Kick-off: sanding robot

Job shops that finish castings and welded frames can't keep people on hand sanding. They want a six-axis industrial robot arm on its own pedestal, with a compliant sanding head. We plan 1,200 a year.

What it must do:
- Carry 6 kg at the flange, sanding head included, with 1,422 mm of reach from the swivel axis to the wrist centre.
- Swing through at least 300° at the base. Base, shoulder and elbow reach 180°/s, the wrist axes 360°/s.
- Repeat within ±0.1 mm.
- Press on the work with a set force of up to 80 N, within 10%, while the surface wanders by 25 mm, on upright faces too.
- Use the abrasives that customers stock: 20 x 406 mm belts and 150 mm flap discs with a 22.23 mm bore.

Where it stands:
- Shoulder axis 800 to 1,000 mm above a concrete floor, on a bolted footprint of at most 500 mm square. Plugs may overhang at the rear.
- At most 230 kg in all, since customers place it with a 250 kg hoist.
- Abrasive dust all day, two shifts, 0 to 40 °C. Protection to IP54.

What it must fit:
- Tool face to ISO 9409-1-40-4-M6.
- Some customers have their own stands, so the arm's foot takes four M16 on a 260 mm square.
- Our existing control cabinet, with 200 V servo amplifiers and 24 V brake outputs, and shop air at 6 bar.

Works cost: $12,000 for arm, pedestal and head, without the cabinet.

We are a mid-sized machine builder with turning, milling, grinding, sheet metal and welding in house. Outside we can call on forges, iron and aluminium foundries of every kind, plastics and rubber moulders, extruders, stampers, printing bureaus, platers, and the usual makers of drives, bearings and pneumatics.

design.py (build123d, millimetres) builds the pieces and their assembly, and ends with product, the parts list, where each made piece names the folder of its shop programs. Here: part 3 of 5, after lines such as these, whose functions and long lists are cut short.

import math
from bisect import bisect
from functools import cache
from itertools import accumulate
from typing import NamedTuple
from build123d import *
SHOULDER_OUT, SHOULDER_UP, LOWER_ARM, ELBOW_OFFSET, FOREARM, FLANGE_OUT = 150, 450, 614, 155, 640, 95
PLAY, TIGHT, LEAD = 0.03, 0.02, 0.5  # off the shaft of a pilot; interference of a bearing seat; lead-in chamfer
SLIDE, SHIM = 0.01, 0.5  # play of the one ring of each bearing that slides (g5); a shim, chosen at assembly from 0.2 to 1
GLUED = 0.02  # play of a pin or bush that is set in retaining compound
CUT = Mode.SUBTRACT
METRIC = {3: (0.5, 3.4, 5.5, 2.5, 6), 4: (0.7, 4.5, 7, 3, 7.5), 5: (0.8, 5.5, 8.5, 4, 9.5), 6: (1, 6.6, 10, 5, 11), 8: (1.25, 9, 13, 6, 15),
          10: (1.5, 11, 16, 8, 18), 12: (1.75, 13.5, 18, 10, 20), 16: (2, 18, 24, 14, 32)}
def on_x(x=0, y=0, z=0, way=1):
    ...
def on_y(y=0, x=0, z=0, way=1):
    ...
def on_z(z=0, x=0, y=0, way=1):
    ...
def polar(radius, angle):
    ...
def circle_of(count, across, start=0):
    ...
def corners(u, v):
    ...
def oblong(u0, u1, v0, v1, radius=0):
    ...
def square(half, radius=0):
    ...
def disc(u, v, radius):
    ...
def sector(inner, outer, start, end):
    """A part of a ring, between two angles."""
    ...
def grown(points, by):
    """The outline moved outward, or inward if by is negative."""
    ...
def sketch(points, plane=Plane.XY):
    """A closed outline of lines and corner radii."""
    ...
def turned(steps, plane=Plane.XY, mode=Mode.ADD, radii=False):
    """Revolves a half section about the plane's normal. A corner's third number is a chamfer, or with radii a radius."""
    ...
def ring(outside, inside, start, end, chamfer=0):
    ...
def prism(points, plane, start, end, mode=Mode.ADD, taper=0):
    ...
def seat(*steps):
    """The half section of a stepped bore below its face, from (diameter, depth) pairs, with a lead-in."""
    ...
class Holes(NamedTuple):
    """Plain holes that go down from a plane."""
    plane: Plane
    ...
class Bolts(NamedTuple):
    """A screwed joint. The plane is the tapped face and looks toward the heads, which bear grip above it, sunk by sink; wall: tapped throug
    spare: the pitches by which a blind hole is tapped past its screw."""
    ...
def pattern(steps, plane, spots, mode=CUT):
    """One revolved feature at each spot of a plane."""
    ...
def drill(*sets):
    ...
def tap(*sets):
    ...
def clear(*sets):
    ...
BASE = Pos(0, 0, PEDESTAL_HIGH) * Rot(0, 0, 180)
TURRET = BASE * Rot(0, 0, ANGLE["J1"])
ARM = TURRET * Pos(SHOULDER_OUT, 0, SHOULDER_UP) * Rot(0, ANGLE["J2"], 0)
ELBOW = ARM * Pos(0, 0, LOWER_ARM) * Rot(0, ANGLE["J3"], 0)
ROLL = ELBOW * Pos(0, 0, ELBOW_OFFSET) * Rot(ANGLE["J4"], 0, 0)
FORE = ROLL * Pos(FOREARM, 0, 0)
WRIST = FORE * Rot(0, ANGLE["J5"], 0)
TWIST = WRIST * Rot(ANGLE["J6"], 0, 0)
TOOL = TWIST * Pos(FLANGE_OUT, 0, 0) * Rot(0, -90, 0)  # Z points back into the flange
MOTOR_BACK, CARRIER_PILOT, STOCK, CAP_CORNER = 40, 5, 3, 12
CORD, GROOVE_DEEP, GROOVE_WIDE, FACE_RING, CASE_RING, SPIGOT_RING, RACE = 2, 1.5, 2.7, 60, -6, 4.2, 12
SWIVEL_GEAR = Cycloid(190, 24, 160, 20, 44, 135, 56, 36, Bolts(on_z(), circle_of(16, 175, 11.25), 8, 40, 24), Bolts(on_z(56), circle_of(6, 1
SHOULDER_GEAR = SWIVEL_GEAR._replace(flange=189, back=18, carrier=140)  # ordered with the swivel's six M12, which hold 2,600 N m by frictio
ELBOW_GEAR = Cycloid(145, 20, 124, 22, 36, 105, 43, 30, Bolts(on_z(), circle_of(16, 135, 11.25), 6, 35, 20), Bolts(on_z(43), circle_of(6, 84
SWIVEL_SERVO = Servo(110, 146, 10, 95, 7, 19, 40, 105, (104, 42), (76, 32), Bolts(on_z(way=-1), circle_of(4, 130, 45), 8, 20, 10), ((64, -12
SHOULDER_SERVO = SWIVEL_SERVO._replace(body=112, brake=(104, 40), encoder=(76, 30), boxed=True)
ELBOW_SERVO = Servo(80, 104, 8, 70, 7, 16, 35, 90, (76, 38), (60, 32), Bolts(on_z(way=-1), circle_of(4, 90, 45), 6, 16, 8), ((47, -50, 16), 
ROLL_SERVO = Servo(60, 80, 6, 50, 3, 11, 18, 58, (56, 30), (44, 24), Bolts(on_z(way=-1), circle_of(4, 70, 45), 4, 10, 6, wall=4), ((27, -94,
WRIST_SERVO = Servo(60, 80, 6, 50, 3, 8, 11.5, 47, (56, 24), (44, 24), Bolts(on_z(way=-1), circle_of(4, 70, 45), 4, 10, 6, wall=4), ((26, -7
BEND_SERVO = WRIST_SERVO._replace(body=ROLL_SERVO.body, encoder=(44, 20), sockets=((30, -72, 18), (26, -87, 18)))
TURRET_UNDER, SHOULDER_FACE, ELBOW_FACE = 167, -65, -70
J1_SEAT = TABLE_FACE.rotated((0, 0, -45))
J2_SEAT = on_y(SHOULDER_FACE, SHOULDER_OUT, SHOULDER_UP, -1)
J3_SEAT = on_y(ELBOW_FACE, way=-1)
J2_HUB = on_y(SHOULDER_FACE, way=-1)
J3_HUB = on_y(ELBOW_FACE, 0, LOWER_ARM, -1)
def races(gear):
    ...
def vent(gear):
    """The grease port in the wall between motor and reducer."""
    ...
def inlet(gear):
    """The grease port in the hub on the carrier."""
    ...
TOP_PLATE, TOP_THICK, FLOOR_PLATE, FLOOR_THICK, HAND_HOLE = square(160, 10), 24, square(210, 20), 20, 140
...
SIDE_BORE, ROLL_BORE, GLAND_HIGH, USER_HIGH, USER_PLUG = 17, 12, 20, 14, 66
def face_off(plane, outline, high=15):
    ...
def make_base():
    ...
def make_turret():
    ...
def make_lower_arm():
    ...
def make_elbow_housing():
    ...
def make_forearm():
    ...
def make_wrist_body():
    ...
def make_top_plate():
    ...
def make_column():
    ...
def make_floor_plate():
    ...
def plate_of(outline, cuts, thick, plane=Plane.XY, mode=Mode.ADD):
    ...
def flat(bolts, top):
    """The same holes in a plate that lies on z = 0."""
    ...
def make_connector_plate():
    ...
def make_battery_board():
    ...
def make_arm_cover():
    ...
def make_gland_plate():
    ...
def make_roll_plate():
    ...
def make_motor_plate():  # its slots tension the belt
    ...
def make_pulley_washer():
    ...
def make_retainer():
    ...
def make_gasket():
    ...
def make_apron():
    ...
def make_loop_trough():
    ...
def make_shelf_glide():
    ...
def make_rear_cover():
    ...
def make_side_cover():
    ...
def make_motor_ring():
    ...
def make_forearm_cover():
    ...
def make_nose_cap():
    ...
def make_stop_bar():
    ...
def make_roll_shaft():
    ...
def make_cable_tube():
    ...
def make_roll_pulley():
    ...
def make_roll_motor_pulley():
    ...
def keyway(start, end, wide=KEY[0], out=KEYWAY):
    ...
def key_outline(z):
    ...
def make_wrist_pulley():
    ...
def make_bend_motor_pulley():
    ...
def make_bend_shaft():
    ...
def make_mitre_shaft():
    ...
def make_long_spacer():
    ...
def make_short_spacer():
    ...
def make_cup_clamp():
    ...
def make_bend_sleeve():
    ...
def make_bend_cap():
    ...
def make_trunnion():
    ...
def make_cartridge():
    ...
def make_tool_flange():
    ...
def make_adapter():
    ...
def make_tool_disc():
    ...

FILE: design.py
def make_guide_block():
    with BuildPart() as block:
        prism(GUIDE_BLOCK, Plane.XY, GUIDE_END, BLOCK_TOP)
        for span in ((GUIDE_END, BRIDGE_END), (CYLINDER_END, BLOCK_TOP)):
            prism(GUIDE_GAP, Plane.XY, *span, CUT)
        for end in BLOCK_ENDS:
            pattern(seat((BUSH_SEAT.d, BUSH[1])), end, GUIDES)
        drill(BUSH_SEAT, ROD_WAY)
        clear(CYLINDER_BOLTS)
    return block.part


def make_guide_rod():
    with BuildPart() as rod:
        turned(GUIDE_STEPS)
    return rod.part


def make_float_plate():
    with BuildPart() as plate:
        turned(FLOAT_PLATE)
        for pocket in FLOAT_POCKETS:
            prism(pocket, Plane.XY, FLOAT_TOP - FLOAT_POCKET, FLOAT_TOP, CUT)
        pattern(seat(*GUIDE_SOCKET), on_z(FLOAT_TOP), GUIDES)
        clear(ROD_BOLT)
        tap(BAR_BOLTS)
    return plate.part


def bellows_line(side):
    """The bellows' inside (-1) or outside (1), from top to bottom."""
    pitch, (cos, sin), out = (FOLD_END - CYLINDER_TOP) / FOLDS, polar(1, FOLD_SLOPE), side * BELLOWS_WALL / 2
    cuff, bend = CUFF_BORE + BELLOWS_WALL + 2 * out, FOLD_BEND - out
    root = cuff - 2 * bend * (1 / sin - 1)
    crest, rise = root - pitch * cos / sin, bend * (1 - sin) / cos
    points = [(cuff, DISC_END), (cuff, CYLINDER_TOP - rise, bend)]
    for k in range(FOLDS):
        points += [(crest, CYLINDER_TOP + (k + 0.5) * pitch, FOLD_BEND + out), (root, CYLINDER_TOP + (k + 1) * pitch, bend)]
    return [*points[:-1], (cuff, FOLD_END + rise, bend), (cuff, FOLD_END - CUFF)]


def make_bellows():
    with BuildPart() as bellows:
        turned([*bellows_line(-1), *bellows_line(1)[::-1]], radii=True)
    return bellows.part


def make_cross_bar():
    with BuildPart() as bar:
        prism(BAR, Plane.XY, BAR_UNDER, BAR_TOP)
        for pocket in BAR_POCKETS:
            prism(pocket, Plane.XY, BAR_UNDER, BAR_UNDER + BAR_POCKET, CUT)
        clear(BAR_BOLTS, HANGER_BOLTS, HANGER_BOLTS.on(ABOUT))
        drill(BAR_HOLES)
        tap(REGULATOR_BOLTS)
    return bar.part


def make_hanger():
    z, wide, deep = HANGER_GROOVE
    with BuildPart() as hanger:
        prism(HANGER, Plane.XZ, -BAR_HALF, -HANGER_IN)
        prism(oblong(BAR_HALF - deep, BAR_HALF, z - wide / 2, z + wide / 2), on_x(), -BAR_WIDE, BAR_WIDE, CUT)
        clear(SADDLE_BOLTS)
        tap(HANGER_BOLTS)
    return hanger.part


def make_saddle():
    with BuildPart() as saddle:
        prism(SADDLE, on_x(), -CLAMP_HALF, CLAMP_HALF)
        turned(ring(SANDER_BODY, 0, -CLAMP_HALF, CLAMP_HALF), on_x(0, SANDER_Y, SANDER_Z), CUT)
        tap(SADDLE_BOLTS, CLAMP_BOLTS)
    return saddle.part


def make_clamp_cap():
    with BuildPart() as cap:
        prism(CLAMP_CAP, on_x(), -CLAMP_HALF, CLAMP_HALF)
        turned(ring(SANDER_BODY, 0, -CLAMP_HALF, CLAMP_HALF), on_x(0, SANDER_Y, SANDER_Z), CUT)
        clear(CLAMP_BOLTS)
    return cap.part


def pin_slot():
    (x, _), half = ARM_PIN.spots[0], PIN_SLOT / 2
    return oblong(x - ARM_TRAVEL - half, x + ARM_TRAVEL + half, -half, half, half)


def make_arm_holder():
    with BuildPart() as holder:
        prism(HOLDER, Plane.XY, COLLAR[1], HOLDER_TOP)
        face_off(on_z(COLLAR[2]), oblong(HOLDER_BLOCK[1], 40, -30, 30), 30)
        turned(seat((COLLAR[0], COLLAR[2] - COLLAR[1])), on_z(COLLAR[2]), CUT)
        prism(oblong(0, 40, -HOLDER_SLIT / 2, HOLDER_SLIT / 2), Plane.XY, *COLLAR[1:], CUT)
        prism(oblong(HOLDER_BLOCK[0], HOLDER_CHIN[0], -30, 30), Plane.XY, COLLAR[1], HOLDER_CHIN[1], CUT)
        prism(pin_slot(), Plane.XY, COLLAR[1], HOLDER_TOP, CUT)
        prism(PIN_WINDOW, Plane.XY, COLLAR[1] + PIN_SLOT_HIGH, HOLDER_TOP, CUT)
        drill(ARM_SEAT, SPRING_SEAT)
        clear(PINCH_BOLT)
        tap(PINCH_BOLT)
    return holder.part


def make_contact_arm():
    with BuildPart() as arm:
        turned(CONTACT_ARM, on_x())
        drill(ARM_PIN)
    return arm.part


def make_nose_fork():
    with BuildPart() as fork:
        plate_of(FORK, [FORK_SLOT], FORK_THICK, on_y(-FORK_THICK / 2))
        drill(FORK_SEAT)
        clear(AXLE)
        tap(TRACKING)
    return fork.part


def make_tension_spring():
    with BuildPart() as spring:
        turned(ring(SPRING[0], SPRING[0] - 2 * SPRING[1], 0, SPRING_FITTED))
    return spring.part


def make_drive_wheel():
    with BuildPart() as wheel:
        turned(SAND_WHEEL)
    return wheel.part


def make_disc_hub():
    with BuildPart() as hub:
        turned(DISC_HUB)
    return hub.part


def round_part(steps, plane=Plane.XY, cleared=(), tapped=(), drilled=(), keyed=False):
    with BuildPart() as part:
        turned(steps, plane)
        clear(*cleared)
        tap(*tapped)
        drill(*drilled)
        if keyed:
            keyway(0, 70)
    return part.part


def hexagon(flats):
    return circle_of(6, flats / math.cos(math.radians(30)))


@cache
def screw(size, length, kind="cap"):
    head, high, key = {"cap": (METRIC[size][2], size, METRIC[size][3]), "button": (1.9 * size, 0.55 * size, 2), "set": (size, 0, size / 2)}[kind]
    with BuildPart() as part:
        turned([(0, -length), (size, -length, min(0.12 * size, 0.6)), (size, 0), *([(head, 0), (head, high, 0.1 * size + 0.8 * (kind == "button"))] if high else []), (0, high)])
        prism(hexagon(key), Plane.XY, high - 0.5 * size, high, CUT)
    return part.part


def nut(size, flats, high):
    with BuildPart() as part:
        plate_of(hexagon(flats), [disc(0, 0, size / 2)], high)
    return part.part


@cache
def bearing(bore, outside, wide):
    """Inner ring, and outer ring with the balls."""
    def track(gap):
        split, balls = (bore + share * (outside - bore) + 2 * gap for share in (0.32, 0.2))
        return [(split, 0), (split, wide / 4 + gap), (balls, wide / 4 + gap), (balls, 0.75 * wide - gap), (split, 0.75 * wide - gap), (split, wide)]

    return round_part([*track(0), (bore, wide), (bore, 0)]), round_part([*track(PLAY), (outside, wide, 0.3), (outside, 0, 0.3)])


def o_ring(bore, cord=CORD):
    with BuildPart() as part:
        Torus((bore + cord) / 2, cord / 2)
    return part.part


def lip_seal(shaft, outside, wide):
    return round_part([(shaft, 0), (shaft + 2, 0), (shaft + 3, wide - 1.5), (outside - 3, wide - 1.5), (outside - 3, 0), (outside, 0, LEAD), (outside, wide), (shaft + 1, wide), (shaft, 1.5)])


def key():
    with BuildPart() as part:
        prism(key_outline(0), KEY_FACE, -KEY_SUNK, KEY[0] - KEY_SUNK)
    return part.part


def groove(d, z):
    return [(d - PLAY, z - GROOVE_WIDE / 2), (d - 2 * GROOVE_DEEP, z - GROOVE_WIDE / 2), (d - 2 * GROOVE_DEEP, z + GROOVE_WIDE / 2), (d - PLAY, z + GROOVE_WIDE / 2)]


def cycloid(g, servo):
    """Case with pin ring and lip seal, one of its two angular contact bearings, carrier with discs and cranks, input pinion."""
    race, core, pilot, lip = g.carrier + 8, g.carrier - 8, g.pilot - PLAY, g.nose - 6
    case = round_part([(race, -g.back), (pilot, -g.back, LEAD), *groove(g.pilot, CASE_RING), (pilot, 0), (g.flange, 0, LEAD), (g.flange, g.thick, LEAD), (g.pilot - 1, g.thick),
                       (g.pilot - 1, g.nose, 1), (g.carrier + 0.1, g.nose), (g.carrier + 0.1, lip), (race, lip), (race, lip - RACE), (core + 2, lip - RACE), (core + 2, RACE - g.back),
                       (race, RACE - g.back)], cleared=[g.case_bolts])
    inner, outer = FACE_RING + CORD - GROOVE_WIDE, FACE_RING + CORD + GROOVE_WIDE
    carrier = round_part([(g.bore, -g.back), (core - 0.06, -g.back), (core - 0.06, lip + 0.05), (g.carrier - PLAY, lip + 0.05), (g.carrier - PLAY, g.out, LEAD), (outer, g.out),
                          (outer, g.out - GROOVE_DEEP), (inner, g.out - GROOVE_DEEP), (inner, g.out), (g.bore, g.out)], tapped=[g.carrier_bolts])
    bolt = pinion_bolt(servo)
    with BuildPart() as pinion:
        turned([(servo.shaft + 0.02, 8, LEAD), (g.bore - 2, 8), (g.bore - 2, servo.stub + 6, 2), (21, servo.stub + 6), (21, servo.stub + bolt.grip, 1), (0, servo.stub + bolt.grip),
                (0, servo.stub), (servo.shaft + 0.02, servo.stub)])
        keyway(0, servo.stub, 5, servo.shaft / 2 + 2.3)
        clear(bolt)
    return case, round_part(ring(race, core, 0, RACE)), carrier, pinion.part


def pinion_bolt(s):
    return Bolts(on_z(s.stub), [(0, 0)], 6, 50, 38) if s.frame > 60 else END_BOLT._replace(plane=on_z(s.stub))


def servo(s):
    """Housing with stator and bearings, rotor, brake, encoder."""
    half, journal, magnets, brake_end = s.frame / 2, s.shaft + 2.5, round(0.5 * s.frame), -s.body - s.brake[1]
    end, relief = brake_end - s.encoder[1], s.bolts.spots[0][0] - 0.62 * METRIC[s.bolts.size][2]
    shoulder = {110: 7.5, 80: 7.5}.get(s.frame, 3.5 if s is ROLL_SERVO else 2)

    def sockets(top, bottom):
        for out, z, size in s.sockets:
            if bottom < z < top:
                prism(disc(0, z, size / 2) if s.frame > 80 else oblong(-size / 2, size / 2, z - 4.5, z + 4.5, 1), on_x().rotated((0, 0, s.facing)), magnets / 2 + 2, out)

    def ribbed(side, bottom, top, ear):
        """A square length of the housing, with flutes for the bolts behind its ears and two sunk panels in each side."""
        prism(square(side), Plane.XY, bottom, top)
        turned(ring(s.corner, 0, bottom, top), mode=Mode.INTERSECT)
        for turn in range(0, 360, 90):
            prism(oblong(relief, s.frame, relief, s.frame, s.bolts.size * 0.9), Plane.XY.rotated((0, 0, turn)), bottom, top - ear, CUT)
            for v in (-0.45 * relief, 0.45 * relief):
                prism(oblong(side - 1.5, s.frame, v - 0.28 * relief, v + 0.28 * relief), Plane.XY.rotated((0, 0, turn)), bottom + 8, top - ear - 6, CUT)

    with BuildPart() as stator:
        ribbed(half, -s.body, 0, s.ear)
        turned([(0, 0), (s.pilot - PLAY, 0), *(groove(s.pilot, SPIGOT_RING) if s.frame > 60 else []), (s.pilot - PLAY, s.spigot, LEAD), (0, s.spigot)])
        sockets(0, -s.body)
        turned([(0, 8), (journal + 4, 8), (journal + 4, 1), (journal + 0.06, 1), (journal + 0.06, -10), (magnets + 1, -10), (magnets + 1, 8 - s.body), (journal + 0.06, 8 - s.body),
                (journal + 0.06, -s.body), (0, -s.body)], mode=CUT)
        clear(s.bolts)
    with BuildPart() as rotor:
        turned([(0, s.stub), (s.shaft - 0.01, s.stub, 0.3), (s.shaft - 0.01, shoulder), (journal, shoulder), (journal, -10.1), (magnets, -10.1), (magnets, 8.1 - s.body),
                (journal, 8.1 - s.body), (journal, end + 8), (0, end + 8)])
        if s is ROLL_SERVO:
            face_off(on_x(s.shaft / 2 - FLAT), oblong(-6, 6, shoulder, s.stub))
        else:
            wide, out = (5, 2) if s.frame > 60 else (KEY[0], KEY[0] - KEY_SUNK)
            prism(oblong(0, s.shaft / 2 + out, -wide / 2, wide / 2), Plane.XY, shoulder + 2, s.stub - 1)
            tap(pinion_bolt(s))
    with BuildPart() as brake:
        if s.boxed:
            ribbed(s.brake[0] / 2, brake_end, -s.body, 0)
            turned(ring(journal + 0.06, 0, brake_end, -s.body), mode=CUT)
        else:
            turned(ring(s.brake[0], journal + 0.06, brake_end, -s.body, 1.5))
        sockets(-s.body, brake_end)
    with BuildPart() as encoder:
        cap = s.encoder[0] / 2
        if s.frame > 60:  # a square cap on four screws
            prism(square(cap, CAP_CORNER), Plane.XY, end, brake_end)
            chamfer(encoder.edges().group_by(Axis.Z)[0], 2)
            if s.boxed:
                prism(oblong(8 - cap, cap - 8, -cap - 10, 8 - cap, 4), Plane.XY, end + 3, brake_end)
            heads = corners(cap - CAP_CORNER + 2, cap - CAP_CORNER + 2)
            pattern(ring(7, 0, -2, 1, 0.8), on_z(end), heads, Mode.ADD)
            extrude([sketch(hexagon(2.5), on_z(end - 2, *spot)) for spot in heads], 1.5, mode=CUT)
        else:
            turned([(0, brake_end), (2 * cap, brake_end), (2 * cap, end, 3), (0, end)])
        turned(ring(journal + 1, 0, end + 6, brake_end), mode=CUT)
        sockets(brake_end, end)
    return stator.part, rotor.part, brake.part, encoder.part


def roll_gear():
    """Flexspline with the crossed roller bearing's outer ring, circular spline with its inner ring, hollow wave generator."""
    case = round_part([(30.1, 17), (54, 17), (54, 20), (92, 20), (92, ROLL_SEAT), (ROLL_PILOT - PLAY, ROLL_SEAT), (ROLL_PILOT - PLAY, 42, LEAD), (60.06, 42), (60.06, 28), (30.1, 28)], on_x(), [ROLL_BOLTS])
    output = round_part([(50, 28.1), (60, 28.1), (60, 42.1), (70, 42.1), (70, ROLL_OUT), (45 - PLAY, ROLL_OUT), (45 - PLAY, 66, LEAD), (30.1, 66), (30.1, 52), (50, 52)], on_x(), tapped=[SHAFT_BOLTS])
    with BuildPart() as generator:
        turned([(21, 1), (29.99, 1), (29.99, 40), (49.6, 40), (49.6, 48), (29.99, 48), (29.99, 66), (21, 66)])
        face_off(on_x(15 - FLAT), oblong(-8, 8, 0, 16))
    return case, output, generator.part


def bend_gear():
    """Circular spline, cup flexspline, wave generator."""
    return (round_part(ring(60 - PLAY, 44, 40, 46.5), on_y(), [SPLINE_BOLTS]),
            round_part([(10, CUP_SEAT), (28, CUP_SEAT), (28, 22), (43.6, 22), (43.6, 46), (42.6, 46), (42.6, 23), (28, 23), (28, 25), (10, 25)], on_y(), [CUP_BOLTS],
                       drilled=[CUP_PINS._replace(plane=on_y(25))]),
            round_part([(8.02, 38), (18, 38), (18, 39.5), (42.4, 39.5), (42.4, 45.5), (10.5, 45.5), (10.5, 47), (8.02, 47)], keyed=True))


def twist_gear():
    """Circular spline with the crossed roller bearing, cup flexspline with the output hub, wave generator."""
    return (round_part([(36, 51), (38 - PLAY, 51), (38 - PLAY, TWIST_SEAT), (73, TWIST_SEAT), (73, 65), (56 - PLAY, 65), (56 - PLAY, 80, LEAD), (31.06, 80), (31.06, 70), (36, 70)], on_x(), [TWIST_BOLTS]),
            round_part([(34.8, 51.5), (35.6, 51.5), (35.6, 69.9), (31, 69.9), (31, TWIST_OUT), (11, TWIST_OUT), (11, 69), (34.8, 69)], on_x(), tapped=[FLANGE_BOLTS]),
            round_part([(8.02, 45), (10.5, 45), (10.5, 46), (14, 46), (14, 52), (34.6, 52), (34.6, 58), (14, 58), (14, 62), (8.02, 62)], keyed=True))


def mitre_point(across, high, share=1):
    """A point of the tooth gap on +X: across and high at the heel, scaled toward the apex."""
    return Vector((MITRE_CONE + high) / math.sqrt(2), across, (MITRE_CONE - high) / math.sqrt(2)) * share


def mitre_gear():
    gap = [*MITRE_GAP, *((-across, high) for across, high in MITRE_GAP[::-1])]
    with BuildPart() as gear:
        turned(MITRE_GEAR)
        with BuildPart(mode=Mode.PRIVATE) as space:
            loft([Face(Wire.make_polygon([mitre_point(*p, share) for p in gap])) for share in MITRE_SPAN], ruled=True)
        with PolarLocations(0, MITRE_TEETH):
            add(space.part, mode=CUT)
        keyway(0, 16)
    return gear.part


def belt(first, second, centres, wide, thick):
    """Round a wheel at the origin and one at -centres on X."""
    def hull(a, b):
        turn = math.degrees(math.acos((b - a) / centres))
        p, q = Vector(polar(a, turn)), Vector(polar(b, turn)) - Vector(centres, 0)
        return Face(Wire([Edge.make_three_point_arc((p.X, -p.Y), (a, 0), p), Edge.make_line(p, q), Edge.make_three_point_arc(q, (-centres - b, 0), (q.X, -q.Y)), Edge.make_line((q.X, -q.Y), (p.X, -p.Y))]))

    with BuildPart() as part:
        extrude(hull(first / 2 + thick, second / 2 + thick) - hull(first / 2, second / 2), wide, dir=(0, 0, 1))
    return part.part


def clip(bore):
    eye = Clip(Plane.XY, bore).eye.position
    with BuildPart() as part:
        prism(oblong(-6, 6, -6, eye.Y, 3), Plane.XY, 0, 2)
        turned(ring(bore + 3.8, bore, -6, 6), on_x(0, eye.Y, eye.Z))
        clear(Clip(Plane.XY, bore).bolt)
    return part.part


def gland(thread, bore, flats, high, stub=8):
    """A cable gland or a push-in fitting, with its thread toward -z."""
    with BuildPart() as part:
        prism(hexagon(flats), Plane.XY, 0, 5)
        turned([(0, -stub), (thread, -stub), (thread, 1), (flats - 1, 1), (flats - 1, high, 0.12 * flats), (0, high)])
        turned(ring(bore, 0, -stub, high), mode=CUT)
    return part.part


def nipple(pipe=0):
    """A grease nipple, on an extension if pipe gives its length."""
    head = gland(GREASE_PORT.size, 2, 7.5, 12, GREASE_PORT.length + pipe)
    with BuildPart() as part:
        add(Pos(0, 0, pipe) * head)
        if pipe:
            turned(ring(GREASE_PIPE, 4, 0, pipe))
    return part.part


def glide_tape():
    with BuildPart() as part:
        prism(sector(DRUM_BORE / 2 - TAPE, DRUM_BORE / 2, *TAPE_SPAN), on_z(SHELF_TOP + 2), 0, 25)
    return part.part


def user_socket():
    with BuildPart() as part:
        add(gland(16, 2, 20, USER_HIGH))
        drill(Holes(on_z(USER_HIGH), [(0, 0)], 12, 8, True))
    return part.part

def socket(half):
    body = oblong(-21.5, 21.5, 5 - half, half - 5, 4)
    with BuildPart() as part:
        prism(oblong(-21.5, 21.5, -half - 5, half + 5, 4), Plane.XY, 0, SOCKET_BOLTS.grip)
        prism(body, Plane.XY, 0, SOCKET_HIGH)
        plate_of(grown(body, 1.5), [body], 14, on_z(SOCKET_HIGH - 5))  # locking lever
        prism(oblong(-17, 17, 9 - half, half - 9, 3), Plane.XY, -SOCKET_BACK, 0)
        clear(SOCKET_BOLTS._replace(plane=Plane.XY, spots=corners(16, half)))
    return part.part


def hood(half):
    body = oblong(-21.5, 21.5, 5 - half, half - 5, 6)
    with BuildPart() as part:
        prism(body, Plane.XY, 0, 10)
        prism(body, Plane.XY, 10, HOOD_HIGH - 18, taper=3)
        turned(ring(28, 0, 0, HOOD_HIGH, 3))
    return part.part


def earth_bar():
    with BuildPart() as part:
        prism(EARTH_BAR, Plane.XY, 0, EARTH_BAR_BOLTS.grip)
        drill(Holes(on_z(EARTH_BAR_BOLTS.grip), [(EARTH_PITCH * (k - EARTH_WAYS // 2), 0) for k in range(EARTH_WAYS)], 3.5, 6))
        clear(flat(EARTH_BAR_BOLTS, 0))
    return part.part


def foot_pin(diamond=False):
    d = FOOT_PINS.d - GLUED
    with BuildPart() as part:
        turned([(0, -15), (d, -15, 1), (d, 15, 2), (0, 15)])
        if diamond:
            plate_of(square(d), [[(8.5, 0), (0, 4.5), (-8.5, 0), (0, -4.5)]], 15, mode=CUT)
    return part.part


def cup_pin():
    shank = CUP_PINS.d + TIGHT
    with BuildPart() as part:
        turned([(0, 0), (shank, 0, 0.3), (shank, CUP_PIN_SHANK), (CUP_PIN_HEAD, CUP_PIN_SHANK), (CUP_PIN_HEAD, CUP_PIN_LONG, 0.3), (0, CUP_PIN_LONG)])
        plate_of(square(CUP_PINS.d), [CUP_PIN_DIAMOND], CUP_PIN_LONG, on_z(CUP_PIN_SHANK), CUT)
    return part.part


def valve_block():
    with BuildPart() as part:
        prism(oblong(-38, 38, -20, 20, 3), Plane.XY, 0, VALVE_BOLTS.grip)
        prism(oblong(-24, 24, -20, 20, 2), Plane.XY, 0, 34)
        for x in (-17.4, -5.8, 5.8, 17.4):
            prism(oblong(x - 5, x + 5, -17, 17, 2), Plane.XY, 0, 46)  # a solenoid valve for each sander, a regulator for each side of the piston
        clear(flat(VALVE_BOLTS, 0))
        drill(*(Holes(Plane(VALVE_FACE.location.inverse() * p.location), [(0, 0)], d, 8, True) for p, d in VALVE_PORTS))
    return part.part


def cylinder():
    """Barrel and piston with rod: 25 bore, low friction, ported through its rear face."""
    middle, piston = (CYLINDER_TOP + CYLINDER_END) / 2 + 3, 12
    top, bottom = middle + (piston + STROKE) / 2, middle - (piston + STROKE) / 2
    with BuildPart() as barrel:
        prism(square(20, 4), Plane.XY, CYLINDER_END, CYLINDER_TOP)
        turned([(0, top), (25, top), (25, bottom), (12.06, bottom), (12.06, CYLINDER_END), (0, CYLINDER_END)], mode=CUT)
        clear(CYLINDER_BOLTS)
        drill(*(Holes(on_z(CYLINDER_TOP), [polar(*port)], PORT, CYLINDER_TOP - z, True) for port, z in zip(PORTS, (top - 1, bottom))))
        prism(oblong(10, PORTS[1][0], -1, 1), Plane.XY.rotated((0, 0, PORTS[1][1])), bottom, bottom + PORT, CUT)
    return barrel.part, round_part([(0, middle + piston / 2), (24.94, middle + piston / 2), (24.94, middle - piston / 2), (12, middle - piston / 2), (12, FLOAT_TOP), (0, FLOAT_TOP)], tapped=[ROD_BOLT])


def air_motor():
    """Vane motor, its right-angle head, and the M8 spindle."""
    with BuildPart() as head:
        turned([(0, -22), (38, -22, 9), (38, COLLAR[1], 2), (COLLAR[0] - 0.01, COLLAR[1]), (COLLAR[0] - 0.01, COLLAR[2]), (0, COLLAR[2])], radii=True)
        turned(ring(30, 0, 0, 36), on_x())
        prism(hexagon(22), on_x(), 36, 44)
        turned([(0, -8), (24, -8), (24, 4), (12.06, 4), (12.06, COLLAR[2]), (0, COLLAR[2])], mode=CUT)
    with BuildPart() as motor:
        turned([(0, 36), (SANDER_BODY, 36, 3), (SANDER_BODY, 150, 3), (26, 150), (26, SANDER_TAIL, 1), (0, SANDER_TAIL)], on_x())
        prism(hexagon(22), on_x(), 36, 44, CUT)
        drill(Holes(on_x(SANDER_TAIL), [(0, 0)], 10, 10, True))
    return motor.part, head.part, round_part([(0, -7.9), (23, -7.9), (23, 3.9), (12, 3.9), (12, SPINDLE), (8, SPINDLE), (8, SPINDLE_END, 0.6), (0, SPINDLE_END)])


def breather():
    with BuildPart() as part:
        turned(ring(12, 0, -8, 0, LEAD))
        prism(hexagon(8), Plane.XY, -8, 0, CUT)
    return part.part


def band_worm():
    """A band clamp's housing, with its screw."""
    across, long = BAND_WORM
    worm = on_y(0, (BAND[0] + across - 1) / 2, BAND[3] / 2)
    with BuildPart() as part:
        prism(square(across / 2, 2), worm, -long / 2, long / 2)
        prism(hexagon(across - 2), worm, -long / 2 - 6, 0)
        turned(ring(*BAND), mode=CUT)
    return part.part


def tyre():
    edge, wide = DRIVE_WHEEL - CROWN, WHEEL_WIDE
    return round_part([(WHEEL_RIM + 0.04, 0), (edge, 0), (DRIVE_WHEEL, 0.3 * wide), (DRIVE_WHEEL, 0.7 * wide), (edge, wide), (WHEEL_RIM + 0.04, wide)])


def contact_wheel():
    """Hollow spindle with its two sealed bearings, and the crowned, rubber-faced wheel."""
    def track(gap):
        return [(7 + 2 * gap, -8 - gap), (11 + 2 * gap, -8 - gap), (11 + 2 * gap, 8 + gap), (7 + 2 * gap, 8 + gap)]

    end, side, bore, edge = FORK_GAP / 2, WHEEL_WIDE / 2, 7 + 2 * PLAY, CONTACT_WHEEL - CROWN
    return (round_part([(4.05, -end), (7, -end), *track(0), (7, end), (4.05, end)]),
            round_part([(CONTACT_WHEEL, -0.4 * side), (edge, -side), (bore, -side), *track(PLAY), (bore, side), (edge, side), (CONTACT_WHEEL, 0.4 * side)]))


def regulator():
    with BuildPart() as part:
        prism(oblong(-15, 15, -8, 8), Plane.XY, 0, REGULATOR_BOLTS.grip)
        prism(oblong(-15, 15, 0, 40), Plane.XY, 10, REGULATOR_BOLTS.grip)
        prism(oblong(-15, 15, 28, 76, 3), Plane.XY, 10, 40)
        clear(flat(REGULATOR_BOLTS, 0))
    return part.part


def strap():
    wide = FORE_HALF + GASKET + LID_HIGH + 0.1
    half = [(0, FORE_HIGH + 1.1), (FORE_HALF + 1, FORE_HIGH - 0.2), (wide, FORE_HIGH - 2.7, 9), (wide, 2.7 - FORE_HIGH, 9), (FORE_HALF + 1, 0.2 - FORE_HIGH)]
    inside = [*half, *((-u, -v, *r) for u, v, *r in half)]
    with BuildPart() as part:
        plate_of(grown(inside, 1.5), [inside], 10, on_x(STRAP_AT - 5))
        for y, z, bore in STRAP_EYES:
            turned(ring(bore + 2.6, bore, -5, 5), on_x(STRAP_AT, y, z))
    return part.part


# ======== Places
AXIS4 = ELBOW * Pos(0, 0, ELBOW_OFFSET)
CASES = [TURRET * J1_SEAT.location, TURRET * J2_SEAT.location, ELBOW * J3_SEAT.location]
CARRIERS = [BASE * J1_SEAT.location, ARM * J2_HUB.location, ARM * J3_HUB.location]
GEARS = [SWIVEL_GEAR, SHOULDER_GEAR, ELBOW_GEAR]
SERVOS = [SWIVEL_SERVO, SHOULDER_SERVO, ELBOW_SERVO, ROLL_SERVO, BEND_SERVO, WRIST_SERVO]
MOTORS = [*(case * Pos(0, 0, -MOTOR_BACK) * Rot(0, 0, turn) for case, turn in zip(CASES, (90, 180, 0))), ELBOW * ROLL_MOTOR.location,
          *(FORE * motor_face(side).location * Rot(0, 0, 90 + 90 * side) for side in SIDES)]
ROLL_LINE, LEFT, RIGHT = AXIS4 * on_x().location, FORE * on_y().location, WRIST * on_y(way=-1).location
AHEAD = WRIST * on_x().location
PULLEYS = [LEFT, RIGHT, *(motor * Pos(0, 0, -FORE_HALF) for motor in MOTORS[4:])]
ENDS = [TOOL, TOOL * ABOUT]
HEADS = [TOOL * BELT_HEAD.location, TOOL * DISC_HEAD.location]
TAILS = [head * on_x(SANDER_TAIL).location for head in HEADS]
SOCKET_PLACES = [BASE * PLATE_OUT.location * Pos(y, 0) for y, _ in SOCKETS]
ROLL_PLATE_PLACE = ELBOW * REAR_FACE.location
ROLL_GLAND_PLACE = ROLL_PLATE_PLACE * Pos(*ROLL_GLAND, ROLL_PLATE)
BUFFERS = [frame * stop.plane.location * Pos(*stop.spots[0]) for frame, stop in ((BASE * Pos(0, 0, BASE_TOP - STOP_ROOF), J1_STOP), (TURRET, J2_STOP), (ELBOW, J3_STOP))]
NOSE_PLACE = HEADS[0] * Pos(NOSE_WHEEL, 0, BELT_MID)

# Each joint of socket screws, class 12.9: its body, its frame and its holes
FASTENED = {
    "foot": ("base", BASE, FOOT_BOLTS), "plate": ("base", BASE, PLATE_BOLTS), "sockets": ("base", BASE, SOCKET_BOLTS), "board": ("base", BASE, BOARD_BOLTS),
    "earth": ("base", BASE, EARTH), "earth bar": ("base", BASE, EARTH_BAR_BOLTS), "arm earth": ("lower arm", ARM, ARM_EARTH),
    "cell clip": ("base", BASE, CELL_CLIP.bolt), "base clip": ("base", BASE, BASE_CLIP.bolt), "trough": ("base", BASE, TROUGH_BOLTS),
    "table clip": ("turret", TURRET, TABLE_CLIP.bolt), "scoop clip": ("turret", TURRET, SCOOP_CLIP.bolt), "web clip": ("turret", TURRET, WEB_CLIP.bolt),
    "hose clip": ("elbow", ELBOW, HOSE_CLIP.bolt), "post clip": ("forearm", FORE, POST_CLIP.bolt), "tool clip": ("flange", TOOL, TOOL_CLIP.bolt),
    **{f"arm clip {k + 1}": ("lower arm", ARM, c.bolt) for k, c in enumerate(ARM_CLIPS)}, "arm cover": ("lower arm", ARM, ARM_COVER_BOLTS),
    **{f"J{k + 1} case": (body, CASES[k], GEARS[k].case_bolts) for k, body in enumerate(("turret", "turret", "elbow"))},
    **{f"J{k + 1} carrier": (body, CARRIERS[k], GEARS[k].carrier_bolts) for k, body in enumerate(("base", "lower arm", "lower arm"))},
    **{f"J{k + 1} motor": (body, MOTORS[k], SERVOS[k].bolts) for k, body in enumerate(("turret", "turret", "elbow", "elbow", "forearm", "forearm"))},
    **{f"J{k + 1} pinion": (f"J{k + 1} rotor", MOTORS[k], pinion_bolt(SERVOS[k])) for k in range(3)},
    "motor ring": ("elbow", ELBOW, RING_BOLTS), "side cover": ("elbow", ELBOW, SIDE_BOLTS), "rear cover": ("elbow", ELBOW, REAR_BOLTS), "valves": ("elbow", ELBOW, VALVE_BOLTS),
    "roll gear": ("elbow", AXIS4, ROLL_BOLTS), "roll plate": ("elbow", ELBOW, ROLL_PLATE_BOLTS), "gland plate": ("elbow", ELBOW, GLAND_PLATE_BOLTS),
    "roll shaft": ("forearm", ROLL, SHAFT_BOLTS), "neck": ("forearm", ROLL, NECK_BOLTS),
    **{f"lid {k + 1}": ("forearm", FORE, LID_BOLTS.on(SIDES[side])) for k, side in enumerate(SIDES)},
    **{f"motor plate {k + 1}": ("forearm", FORE, MOTOR_PLATE_BOLTS.on(motor_face(side))) for k, side in enumerate(SIDES)},
    "sleeve": ("forearm", FORE, SLEEVE_BOLTS), "spline": ("forearm", FORE, SPLINE_BOLTS), "retainer": ("forearm", FORE, RETAINER_BOLTS),
    "cup": ("wrist", WRIST, CUP_BOLTS), "cartridge": ("wrist", AHEAD, CARTRIDGE_BOLTS), "trunnion": ("wrist", WRIST, TRUNNION_BOLTS), "twist gear": ("wrist", WRIST, TWIST_BOLTS), "nose cap": ("wrist", WRIST, CAP_BOLTS),
    "cap vent": ("wrist", WRIST, CAP_VENT), "spare pad": ("elbow", ELBOW, SPARE_BOLTS), "flange spares": ("elbow", ELBOW, FLANGE_SPARES),
    "flange": ("flange", TWIST, FLANGE_BOLTS), "tool": ("flange", TOOL, TOOL_BOLTS), "disc": ("flange", TOOL, DISC_BOLTS), "cylinder": ("flange", TOOL, CYLINDER_BOLTS),
    "axle": ("head", HEADS[0] * Pos(0, 0, BELT_MID), AXLE), "rod": ("head", TOOL, ROD_BOLT), "bar": ("head", TOOL, BAR_BOLTS), "regulator": ("head", TOOL, REGULATOR_BOLTS), "pinch": ("head", HEADS[0], PINCH_BOLT),
    **{f"{name} {k + 1}": ("head", end, bolts) for k, end in enumerate(ENDS) for name, bolts in (("hanger", HANGER_BOLTS), ("saddle", SADDLE_BOLTS), ("clamp", CLAMP_BOLTS))},
}


def screws(size, length):
    return [place * screw(size, length) for _, frame, b in FASTENED.values() if (b.size, b.length) == (size, length) for place in b.places(frame)]


def screws_of(*joints):
    """The names of these joints' screws."""
    count, names = {}, []
    for joint, (_, _, b) in FASTENED.items():
        piece = f"Screw M{b.size}x{b.length}"
        for _ in b.spots:
            count[piece] = count.get(piece, 0) + 1
            names += [f"{piece}-{count[piece]}"] * (joint in joints)
    return names


def up(z):
    return Pos(0, 0, z)


if __name__ == "__main__":
    swivel_gear, shoulder_gear, elbow_gear = map(cycloid, GEARS, SERVOS)
    swivel_servo, shoulder_servo, elbow_servo, roll_servo, bend_servo, wrist_servo = map(servo, SERVOS)
    roll, bend, twist, ram, sander, geared, wheel = roll_gear(), bend_gear(), twist_gear(), cylinder(), air_motor(), air_motor(), contact_wheel()
    b6814, b6810, b688, b685 = bearing(70, 90, 10), bearing(50, 65, 7), bearing(8, 16, 5), bearing(5, 11, 5)
    small_bearings = [LEFT * up(47), RIGHT * up(16), RIGHT * up(47), AHEAD * up(16), AHEAD * up(40)]
    upper_cuff = TOOL * up(DISC_END - BAND[3] - LEAD) * Rot(0, 0, BAND_AT)
    cheek_bearings = [LEFT * up(22), RIGHT * up(CHEEK_BEARING)]
    at = lambda places, piece: [place * piece for place in places]
    assembly = Compound(children=[
        Location() * make_floor_plate(),  # Floor plate-1
        up(FLOOR_THICK) * make_column(),  # Column-1
        BASE * make_top_plate(),  # Top plate-1
        BASE * Pos(*FOOT_PINS.spots[0]) * foot_pin(),  # Foot pin-1
        BASE * Pos(*FOOT_PINS.spots[1]) * foot_pin(True),  # Diamond pin-1
        *at([place * up(-WASHER) for place in FOOT_BOLTS.places(BASE)], round_part(ring(30, 17, 0, WASHER))),  # Foot washer
        BASE * make_base(),  # Base-1
        BASE * PLATE_FACE.location * make_connector_plate(),  # Connector plate-1
        SOCKET_PLACES[0] * socket(SOCKETS[0][1]),  # Socket-1
        SOCKET_PLACES[1] * socket(SOCKETS[1][1]),  # Power socket-1
        SOCKET_PLACES[0] * up(SOCKET_HIGH) * hood(SOCKETS[0][1]),  # Hood-1
        SOCKET_PLACES[1] * up(SOCKET_HIGH) * hood(SOCKETS[1][1]),  # Power hood-1
        BASE * EARTH_FACE.location * earth_bar(),  # Earth bar-1
        BASE * make_loop_trough(),  # Loop trough-1
        BASE * up(SHELF_TOP) * Rot(0, 0, SHELF_SPAN[0] - 1) * make_shelf_glide(),  # Shelf glide-1
        BASE * glide_tape(),  # Glide tape-1
        BASE * round_part(ring(*RIM_SEAL, BASE_TOP - RIM_GROOVE, TURRET_UNDER)),  # Rim seal-1
        BASE * PLATE_OUT.location * Pos(*AIR_INLET) * gland(16, 6, 19, FITTING_HIGH),  # Air inlet-1
        *at([place * up(-BOARD_THICK - STANDOFF) for place in BOARD_BOLTS.places(BASE)], round_part(ring(4.2, 3, 0, STANDOFF))),  # Standoff
        BASE * BOARD_FACE.location * Pos(*BOARD_AT) * make_battery_board(),  # Battery board-1
        BASE * CELL_CLIP.plane.location * clip(CELL),  # Battery clip-1
        BASE * CELL_CLIP.eye * round_part(ring(CELL, 0, *CELL_SPAN, LEAD), on_x()),  # Battery-1
        *at([BASE * BASE_CLIP.plane.location, TURRET * TABLE_CLIP.plane.location], clip(TRUNK)),  # Trunk clip
        *at([TURRET * SCOOP_CLIP.plane.location, *(ARM * c.plane.location for c in ARM_CLIPS)], clip(BRANCH)),  # Arm clip
        *at([TURRET * WEB_CLIP.plane.location, FORE * POST_CLIP.plane.location], clip(TWIG)),  # Small clip
        *at([ELBOW * HOSE_CLIP.plane.location, TOOL * TOOL_CLIP.plane.location], clip(HOSES)),  # Hose clip
        BASE * Pos(*J1_STOP.spots[0]) * make_stop_bar(),  # Stop bar-1
        *at([place * up(-STOP_SUNK) for place in BUFFERS[1:]], round_part(ring(STOP_PIN - GLUED, 0, 0, STOP_SUNK + BUFFER_HIGH, 1))),  # Stop pin
        *at(BUFFERS, round_part(ring(BUFFER, STOP_PIN, 0, BUFFER_HIGH, 1))),  # Buffer
        TURRET * make_turret(),  # Turret-1
        TURRET * Rot(0, 0, SLOT_AT) * up(TURRET_UNDER - APRON_THICK) * make_apron(),  # Apron-1
        CASES[0] * swivel_gear[0],  # Swivel gear case-1
        *at([CASES[0] * up(z) for z in races(SWIVEL_GEAR)], swivel_gear[1]),  # Swivel gear bearing
        CARRIERS[0] * swivel_gear[2],  # Swivel gear carrier-1
        MOTORS[0] * swivel_gear[3],  # Swivel gear pinion-1
        MOTORS[0] * swivel_servo[0],  # Swivel stator-1
        MOTORS[0] * swivel_servo[1],  # Swivel rotor-1
        MOTORS[0] * swivel_servo[2],  # Swivel brake-1
        MOTORS[0] * swivel_servo[3],  # Swivel encoder-1
        CASES[0] * up(CASE_RING) * o_ring(SWIVEL_GEAR.pilot - 2 * GROOVE_DEEP),  # Swivel case ring-1
        MOTORS[0] * up(SPIGOT_RING) * o_ring(SWIVEL_SERVO.pilot - 2 * GROOVE_DEEP),  # Swivel spigot ring-1
        CASES[1] * shoulder_gear[0],  # Shoulder gear case-1
        *at([CASES[1] * up(z) for z in races(SHOULDER_GEAR)], shoulder_gear[1]),  # Shoulder gear bearing
        CARRIERS[1] * shoulder_gear[2],  # Shoulder gear carrier-1
        MOTORS[1] * shoulder_gear[3],  # Shoulder gear pinion-1
        MOTORS[1] * shoulder_servo[0],  # Shoulder stator-1
        MOTORS[1] * shoulder_servo[1],  # Shoulder rotor-1
        MOTORS[1] * shoulder_servo[2],  # Shoulder brake-1
        MOTORS[1] * shoulder_servo[3],  # Shoulder encoder-1
        CASES[1] * up(CASE_RING) * o_ring(SHOULDER_GEAR.pilot - 2 * GROOVE_DEEP),  # Shoulder case ring-1
        MOTORS[1] * up(SPIGOT_RING) * o_ring(SHOULDER_SERVO.pilot - 2 * GROOVE_DEEP),  # Shoulder spigot ring-1
        *at([place * up(g.out - GROOVE_DEEP + CORD / 2) for place, g in zip(CARRIERS, GEARS)], o_ring(FACE_RING)),  # Carrier ring
        BASE * GREASE_PORT.plane.location * nipple((DRUM - STEM) / 2 + 3),  # Grease pipe-1
        *at([*inlet(SWIVEL_GEAR).places(CARRIERS[1]), *inlet(ELBOW_GEAR).places(CARRIERS[2])], nipple()),  # Grease nipple
        *at([*(vent(g).places(case)[0] for case, g in zip(CASES, GEARS)), *(port.places(WRIST)[0] for port in MITRE_PORTS), *TWIST_PORT.places(TWIST), *BEND_VENT.places(WRIST)], screw(6, 8, "set")),  # Grease plug
        ARM * make_lower_arm(),  # Lower arm-1
        ARM * ARM_FACE.location * make_arm_cover(),  # Arm cover-1
        ELBOW * make_elbow_housing(),  # Elbow housing-1
        CASES[2] * elbow_gear[0],  # Elbow gear case-1
        *at([CASES[2] * up(z) for z in races(ELBOW_GEAR)], elbow_gear[1]),  # Elbow gear bearing
        CARRIERS[2] * elbow_gear[2],  # Elbow gear carrier-1
        MOTORS[2] * elbow_gear[3],  # Elbow gear pinion-1
        MOTORS[2] * elbow_servo[0],  # Elbow stator-1
        MOTORS[2] * elbow_servo[1],  # Elbow rotor-1
        MOTORS[2] * elbow_servo[2],  # Elbow brake-1
        MOTORS[2] * elbow_servo[3],  # Elbow encoder-1
        CASES[2] * up(CASE_RING) * o_ring(ELBOW_GEAR.pilot - 2 * GROOVE_DEEP),  # Elbow case ring-1
        MOTORS[2] * up(SPIGOT_RING) * o_ring(ELBOW_SERVO.pilot - 2 * GROOVE_DEEP),  # Elbow spigot ring-1
        ELBOW * RING_BOLTS.plane.location * make_motor_ring(),  # Motor ring-1
        ELBOW * RING_BOLTS.plane.location * round_part(MOTOR_SEAL),  # Motor seal-1
        ELBOW * make_side_cover(),  # Side cover-1
        ELBOW * GLAND_FACE.location * gland(25, SIDE_BORE, 28, GLAND_HIGH),  # Side gland-1
        ROLL_PLATE_PLACE * make_rear_cover(),  # Rear cover-1
        ELBOW * USER_FACE.location * user_socket(),  # User socket-1
        ELBOW * USER_FACE.location * up(USER_HIGH) * round_part([(0, -7), (12, -7), (12, 0), (20, 0), (20, 42, 2), (14, 42), (9, USER_PLUG), (0, USER_PLUG)]),  # User plug-1

        ELBOW * VALVE_FACE.location * valve_block(),  # Valve block-1
        *at([*(ELBOW * p.location for p in VALVE_OUTLETS[:2]), *(TOOL * p.location for p in PORT_FACES)], gland(5, PORT, 11, FITTING_HIGH, 5)),  # Small fitting
        *at([ELBOW * VALVE_MAIN.location, TAILS[0]], gland(10, 6.5, 17, FITTING_HIGH, 7)),  # Large fitting
        *at([ELBOW * VALVE_OUTLETS[2].location, TAILS[1]], gland(10, 6, 14, FITTING_HIGH, 7)),  # Medium fitting
        AXIS4 * roll[0],  # Roll flexspline-1
        ROLL * roll[1],  # Roll circular spline-1
        ROLL_LINE * roll[2],  # Roll wave generator-1
        ROLL * make_roll_shaft(),  # Roll shaft-1
        ROLL_LINE * make_cable_tube(),  # Cable tube-1
        ROLL_LINE * up(ROLL_BEARING) * b6814[0],  # Roll bearing inner-1
        ROLL_LINE * up(ROLL_BEARING) * b6814[1],  # Roll bearing outer-1
        ROLL_LINE * up(NOSE - 12) * lip_seal(70, 90, 10),  # Roll seal-1
        ROLL_LINE * make_roll_pulley(),  # Roll pulley-1
        ROLL_LINE * Pos(-ROLL_CENTRES, 0) * make_roll_motor_pulley(),  # Roll motor pulley-1
        *at([ROLL_LINE * on_x(x - FLAT + g.length, 0, g.plane.origin.Z).location for x, g in zip((15, ROLL_SERVO.shaft / 2 - ROLL_CENTRES), ROLL_GRUBS)], screw(3, 6, "set")),  # Pulley set screw
        ROLL_LINE * up(ROLL_TRACK[0] + 1) * belt(ROLL_TIP, ROLL_MOTOR_TIP, ROLL_CENTRES, BELT_WIDE, BELT_THICK),  # Roll belt-1
        ROLL_PLATE_PLACE * make_roll_plate(),  # Roll plate-1
        ROLL_PLATE_PLACE * make_gland_plate(),  # Gland plate-1
        ROLL_PLATE_PLACE * up(ROLL_PLATE) * gland(20, TWIG, 22, GLAND_HIGH, 6),  # Tube gland-1
        ROLL_GLAND_PLACE * gland(25, ROLL_BORE, 28, GLAND_HIGH),  # Roll gland-1
        MOTORS[3] * roll_servo[0],  # Roll stator-1
        MOTORS[3] * roll_servo[1],  # Roll rotor-1
        MOTORS[3] * roll_servo[2],  # Roll brake-1
        MOTORS[3] * roll_servo[3],  # Roll encoder-1
        FORE * make_forearm(),  # Forearm-1
        *at([FORE * on_x(x, *spot).location for x in WAY_PLUGS for spot in NECK_BOLTS.spots], round_part(ring(DRIVER_WAYS[0].d + 0.8, 0, 0, WAY_PLUG, LEAD))),  # Blanking plug
        ROLL * on_x(ROLL_END - 9, *NECK_PIN[0]).location * round_part(ring(5, 0, 0, 16, LEAD)),  # Neck pin-1
        *at([FORE * plane.location for plane in SIDES.values()], make_gasket()),  # Gasket
        *at([FORE * plane.location for plane in SIDES.values()], make_forearm_cover()),  # Forearm cover
        *at(MOTORS[4:], make_motor_plate()),  # Motor plate
        MOTORS[4] * bend_servo[0],  # Bend stator-1
        MOTORS[4] * bend_servo[1],  # Bend rotor-1
        MOTORS[4] * bend_servo[2],  # Bend brake-1
        MOTORS[4] * bend_servo[3],  # Bend encoder-1
        MOTORS[5] * wrist_servo[0],  # Wrist stator-1
        MOTORS[5] * wrist_servo[1],  # Wrist rotor-1
        MOTORS[5] * wrist_servo[2],  # Wrist brake-1
        MOTORS[5] * wrist_servo[3],  # Wrist encoder-1
        *at([*PULLEYS[:2], PULLEYS[3]], make_wrist_pulley()),  # Wrist pulley
        PULLEYS[2] * make_bend_motor_pulley(),  # Bend motor pulley-1
        *at([place * up(WRIST_TRACK[1]) for place in PULLEYS], make_pulley_washer()),  # Pulley washer
        AHEAD * up(WRIST_TRACK[1]) * round_part(ring(10, 3.2, 0, 1)),  # End washer-1
        *at([END_BOLT.places(place)[0] for place in (*PULLEYS, AHEAD)], screw(3, 6, "button")),  # End screw
        *at([LEFT * up(CAM_KEY), *(place * up(PULLEY_KEY) for place in (LEFT, RIGHT, AHEAD)), RIGHT * up(MITRE_KEY), AHEAD * up(MITRE_KEY)], key()),  # Key
        LEFT * up(WRIST_TRACK[0] + 0.5) * belt(WRIST_TIP, BEND_MOTOR_TIP, -MOTOR_AT[1], BELT_WIDE, BELT_THICK),  # Bend belt-1
        FORE * on_y(-WRIST_TRACK[0] - 0.5, way=-1).location * belt(WRIST_TIP, WRIST_TIP, -MOTOR_AT[-1], BELT_WIDE, BELT_THICK),  # Twist belt-1
        FORE * make_bend_sleeve(),  # Bend sleeve-1
        FORE * make_bend_cap(),  # Bend cap-1
        LEFT * make_bend_shaft(),  # Bend shaft-1
        FORE * bend[0],  # Bend circular spline-1
        WRIST * bend[1],  # Bend flexspline-1
        LEFT * bend[2],  # Bend wave generator-1
        FORE * BOSS_FACE.location * make_retainer(),  # Retainer-1
        FORE * BOSS_FACE.location * Pos(*J5_ZERO[0].spots[0], RETAINER[2]) * round_part(ZERO_PLUG),  # Zeroing plug-1
        LEFT * up(WRIST_HALF - SLEEVE_SEAL[2]) * lip_seal(*SLEEVE_SEAL),  # Sleeve seal-1
        RIGHT * up(FORK_HALF) * lip_seal(*TRUNNION_SEAL),  # Trunnion seal-1
        *at(cheek_bearings, b6810[0]),  # Cheek bearing inner
        *at(cheek_bearings, b6810[1]),  # Cheek bearing outer
        *at(small_bearings, b688[0]),  # Shaft bearing inner
        *at(small_bearings, b688[1]),  # Shaft bearing outer
        LEFT * up(PILOT_BEARING) * b685[0],  # Pilot bearing inner-1
        LEFT * up(PILOT_BEARING) * b685[1],  # Pilot bearing outer-1
        WRIST * make_wrist_body(),  # Wrist body-1
        WRIST * make_trunnion(),  # Trunnion-1
        AHEAD * make_cartridge(),  # Cartridge-1
        *at([RIGHT, AHEAD], make_mitre_shaft()),  # Mitre shaft
        *at([RIGHT, AHEAD], mitre_gear()),  # Mitre gear
        *at([RIGHT, AHEAD], round_part(ring(INNER_RING, 8.1, 16 - SHIM, 16))),  # Mitre shim
        RIGHT * make_long_spacer(),  # Long spacer-1
        AHEAD * make_short_spacer(),  # Short spacer-1
        WRIST * make_cup_clamp(),  # Cup clamp-1
        WRIST * round_part(ring(28, 10.4, CUP_SEAT - CUP_SHIM, CUP_SEAT), on_y(), [CUP_BOLTS], drilled=[CUP_PINS._replace(d=3.3)]),  # Cup shim-1
        *at([WRIST * CUP_PINS.plane.location * Pos(*spot, -CUP_PIN_SUNK) * Rot(0, 0, CUP_PIN_AT) for spot in CUP_PINS.spots], cup_pin()),  # Cup pin
        LEFT * up(PILOT_BEARING - SHIM) * round_part(ring(*PILOT_SHIM, 0, SHIM)),  # Pilot shim-1
        LEFT * up(29) * round_part(ring(54, 50.1, 0, SHIM)),  # Cheek shim-1
        BEND_PORT.places(FORE)[0] * screw(3, 5, "button"),  # Small grease plug-1
        WRIST * twist[0],  # Twist circular spline-1
        TWIST * twist[1],  # Twist flexspline-1
        AHEAD * twist[2],  # Twist wave generator-1
        WRIST * make_nose_cap(),  # Nose cap-1
        AHEAD * up(CAP_END - 5) * lip_seal(50, 62, 5),  # Flange seal-1
        TWIST * make_tool_flange(),  # Tool flange-1
        FORE * strap(),  # Strap-1
        TOOL * Pos(*TOOL_PIN[0], -6) * round_part(ring(6, 0, 0, 12, LEAD)),  # Tool pin-1
        TOOL * make_adapter(),  # Adapter-1
        TOOL * make_tool_disc(),  # Tool disc-1
        TOOL * Pos(*SENSOR_AT, ADAPTER_END) * round_part([(0, -SENSOR_LONG), (12, -SENSOR_LONG), (12, 0), (16, 0), (16, 4), (8, 4), (8, SENSOR_HIGH), (0, SENSOR_HIGH)]),  # Stroke sensor-1
        TOOL * Pos(*BREATHER_AT, ADAPTER_END) * breather(),  # Breather-1
        *at([TOOL * Pos(*polar(*port), CYLINDER_TOP + PORT_SEATS.depth / 2) for port in PORTS], o_ring(*PORT_RING)),  # Port ring
        TOOL * ram[0],  # Cylinder-1
        TOOL * ram[1],  # Piston-1
        TOOL * make_guide_block(),  # Guide block-1
        *at([TOOL * Pos(u, v, z) for z in (BLOCK_TOP - BUSH[1], GUIDE_END) for u, v in GUIDES], round_part(ring(BUSH[0] - GLUED, GUIDE_ROD + PLAY, 0, BUSH[1], LEAD))),  # Ball bush
        *at([TOOL * Pos(u, v) for u, v in GUIDES], make_guide_rod()),  # Guide rod
        TOOL * make_float_plate(),  # Float plate-1
        TOOL * make_bellows(),  # Bellows-1
        upper_cuff * round_part(ring(*BAND)),  # Worm band-1
        upper_cuff * band_worm(),  # Worm housing-1
        TOOL * up(FOLD_END - BAND[3]) * round_part(ring(*BAND)),  # Band clamp-1
        TOOL * make_cross_bar(),  # Cross bar-1
        TOOL * REGULATOR_FACE.location * regulator(),  # Regulator-1
        *at(ENDS, make_hanger()),  # Hanger
        *at(ENDS, make_saddle()),  # Saddle
        *at(ENDS, make_clamp_cap()),  # Clamp cap
        HEADS[0] * sander[0],  # Air motor-1
        HEADS[0] * sander[1],  # Angle head-1
        HEADS[0] * sander[2],  # Spindle-1
        HEADS[1] * geared[0],  # Geared air motor-1
        HEADS[1] * geared[1],  # Geared angle head-1
        HEADS[1] * geared[2],  # Geared spindle-1
        HEADS[0] * make_arm_holder(),  # Arm holder-1
        HEADS[0] * up(BELT_MID) * make_contact_arm(),  # Contact arm-1
        HEADS[0] * on_x(ARM_TAIL, 0, BELT_MID).location * make_tension_spring(),  # Tension spring-1
        *at([HEADS[0] * on_x(x, 0, BELT_MID).location for x in (ARM_TAIL - ARM_BUSH[1], HOLDER_BLOCK[0])], round_part(ring(ARM_BUSH[0] + TIGHT, ARM_ROD + PLAY, 0, ARM_BUSH[1], LEAD))),  # Arm bush
        HEADS[0] * Pos(*ARM_PIN.spots[0], COLLAR[1]) * round_part(ring(ARM_PIN.d, 0, 0, ARM_PIN_LONG, LEAD)),  # Arm pin-1
        HEADS[0] * up(BELT_MID) * make_nose_fork(),  # Nose fork-1
        TRACKING.places(HEADS[0] * up(BELT_MID))[0] * screw(TRACKING.size, TRACKING.length, "set"),  # Tracking screw-1
        NOSE_PLACE * on_z(-FORK_WIDE / 2, way=-1).location * nut(4, 7, 5),  # Axle nut-1
        NOSE_PLACE * wheel[0],  # Nose wheel inner-1
        NOSE_PLACE * wheel[1],  # Nose wheel outer-1
        HEADS[0] * make_drive_wheel(),  # Drive wheel-1
        HEADS[0] * up(SPINDLE) * tyre(),  # Wheel tyre-1
        HEADS[0] * up(BELT_MID - SAND_BELT[0] / 2) * belt(DRIVE_WHEEL, CONTACT_WHEEL, -NOSE_WHEEL, *SAND_BELT),  # Sanding belt-1
        HEADS[1] * make_disc_hub(),  # Disc hub-1
        HEADS[1] * up(DISC_SEAT) * round_part([(DISC_BORE, 0), (60, 0), (150, 10), (150, 14), (56, 12), (48, DISC_THICK), (DISC_BORE, DISC_THICK)]),  # Sanding disc-1
        HEADS[1] * up(DISC_SEAT + DISC_THICK) * round_part(ring(35, 8.4, 0, DISC_WASHER)),  # Disc washer-1
        HEADS[1] * up(DISC_SEAT + DISC_THICK + DISC_WASHER) * nut(8, 13, 6.8),  # Disc nut-1
        *screws(3, 6),  # Screw M3x6
        *screws(3, 8),  # Screw M3x8
        *screws(3, 10),  # Screw M3x10
        *screws(3, 16),  # Screw M3x16
        *screws(4, 6),  # Screw M4x6
        *screws(4, 8),  # Screw M4x8
        *screws(4, 10),  # Screw M4x10
        *screws(4, 12),  # Screw M4x12
        *screws(4, 16),  # Screw M4x16
        *screws(4, 20),  # Screw M4x20
        *screws(4, 40),  # Screw M4x40
        *screws(5, 8),  # Screw M5x8
        *screws(5, 16),  # Screw M5x16
        *screws(5, 20),  # Screw M5x20
        *screws(5, 25),  # Screw M5x25
        *screws(5, 90),  # Screw M5x90
        *screws(6, 14),  # Screw M6x14
        *screws(6, 16),  # Screw M6x16
        *screws(6, 20),  # Screw M6x20
        *screws(6, 25),  # Screw M6x25
        *screws(6, 35),  # Screw M6x35
        *screws(6, 50),  # Screw M6x50
        *screws(8, 20),  # Screw M8x20
        *screws(8, 40),  # Screw M8x40
        *screws(10, 30),  # Screw M10x30
        *screws(12, 35),  # Screw M12x35
        *screws(16, 40),  # Screw M16x40
    ])

    # ======== The product
    BLUE, PALE, METAL, BLACK = "#0f62d6 paint", "#eeeeea paint", "aluminium", "#17181c paint"
    CAST, ALLOY, MILD, C45, SHEET = "aluminium A356", "aluminium 6061-T6", "mild steel S235", "steel C45", "steel DC01"
    MADE = {
        "Floor plate": (MILD, PALE), "Column": (MILD, PALE), "Top plate": (MILD, PALE), "Base": ("ductile iron", BLUE), "Turret": ("ductile iron", BLUE), "Lower arm": ("ductile iron", BLUE),
        **{name: (CAST, BLUE) for name in ("Elbow housing", "Forearm", "Wrist body", "Rear cover", "Side cover", "Motor ring", "Forearm cover", "Nose cap")},
        "Connector plate": (MILD, BLUE), "Arm cover": (SHEET, BLUE), "Battery board": ("FR4", "green"), "Gasket": ("foam", "black rubber"), "Apron": ("rubber NBR", "black rubber"), "Bellows": ("rubber CR", "#23262e rubber"),
        **{name: (MILD, "zinc steel") for name in ("Roll plate", "Gland plate", "Motor plate", "Pulley washer", "Retainer")},
        **{name: (C45, "blackened steel") for name in ("Roll shaft", "Bend shaft", "Mitre shaft", "Bend sleeve", "Trunnion", "Cartridge", "Cup clamp", "Long spacer", "Short spacer")},
        "Loop trough": ("PP", "white plastic"), "Shelf glide": ("PET", "white plastic"),
        "Stop bar": ("structural steel S355", "zinc steel"), "Cable tube": ("stainless steel 304", "stainless steel"), "Tool flange": (C45, "nickel"),
        **{name: (ALLOY, METAL) for name in ("Roll pulley", "Roll motor pulley", "Wrist pulley", "Bend motor pulley", "Bend cap", "Adapter", "Guide block", "Float plate", "Cross bar", "Hanger", "Saddle", "Clamp cap", "Arm holder", "Nose fork", "Drive wheel")},
        "Tool disc": (ALLOY, "#c4bc62 anodised aluminium"), "Disc hub": (ALLOY, "#a83a26 anodised aluminium"), "Guide rod": ("hardened shaft steel", "steel"),
        "Contact arm": ("stainless steel 303", "stainless steel"), "Tension spring": ("spring steel", "steel"),
    }

    def bought(name, grams, finish="steel", threads=(), **words):
        return {"bought": name, "grams": grams, "finish": finish, **({"threads": list(threads)} if threads else {}), **words}

    def thread(d, pitch, length, plane=Plane.XY, male=True):
        return [{"male": male, "d": d, "pitch": pitch, "from": list(plane.origin), "to": list(plane.offset(-length).origin)}]
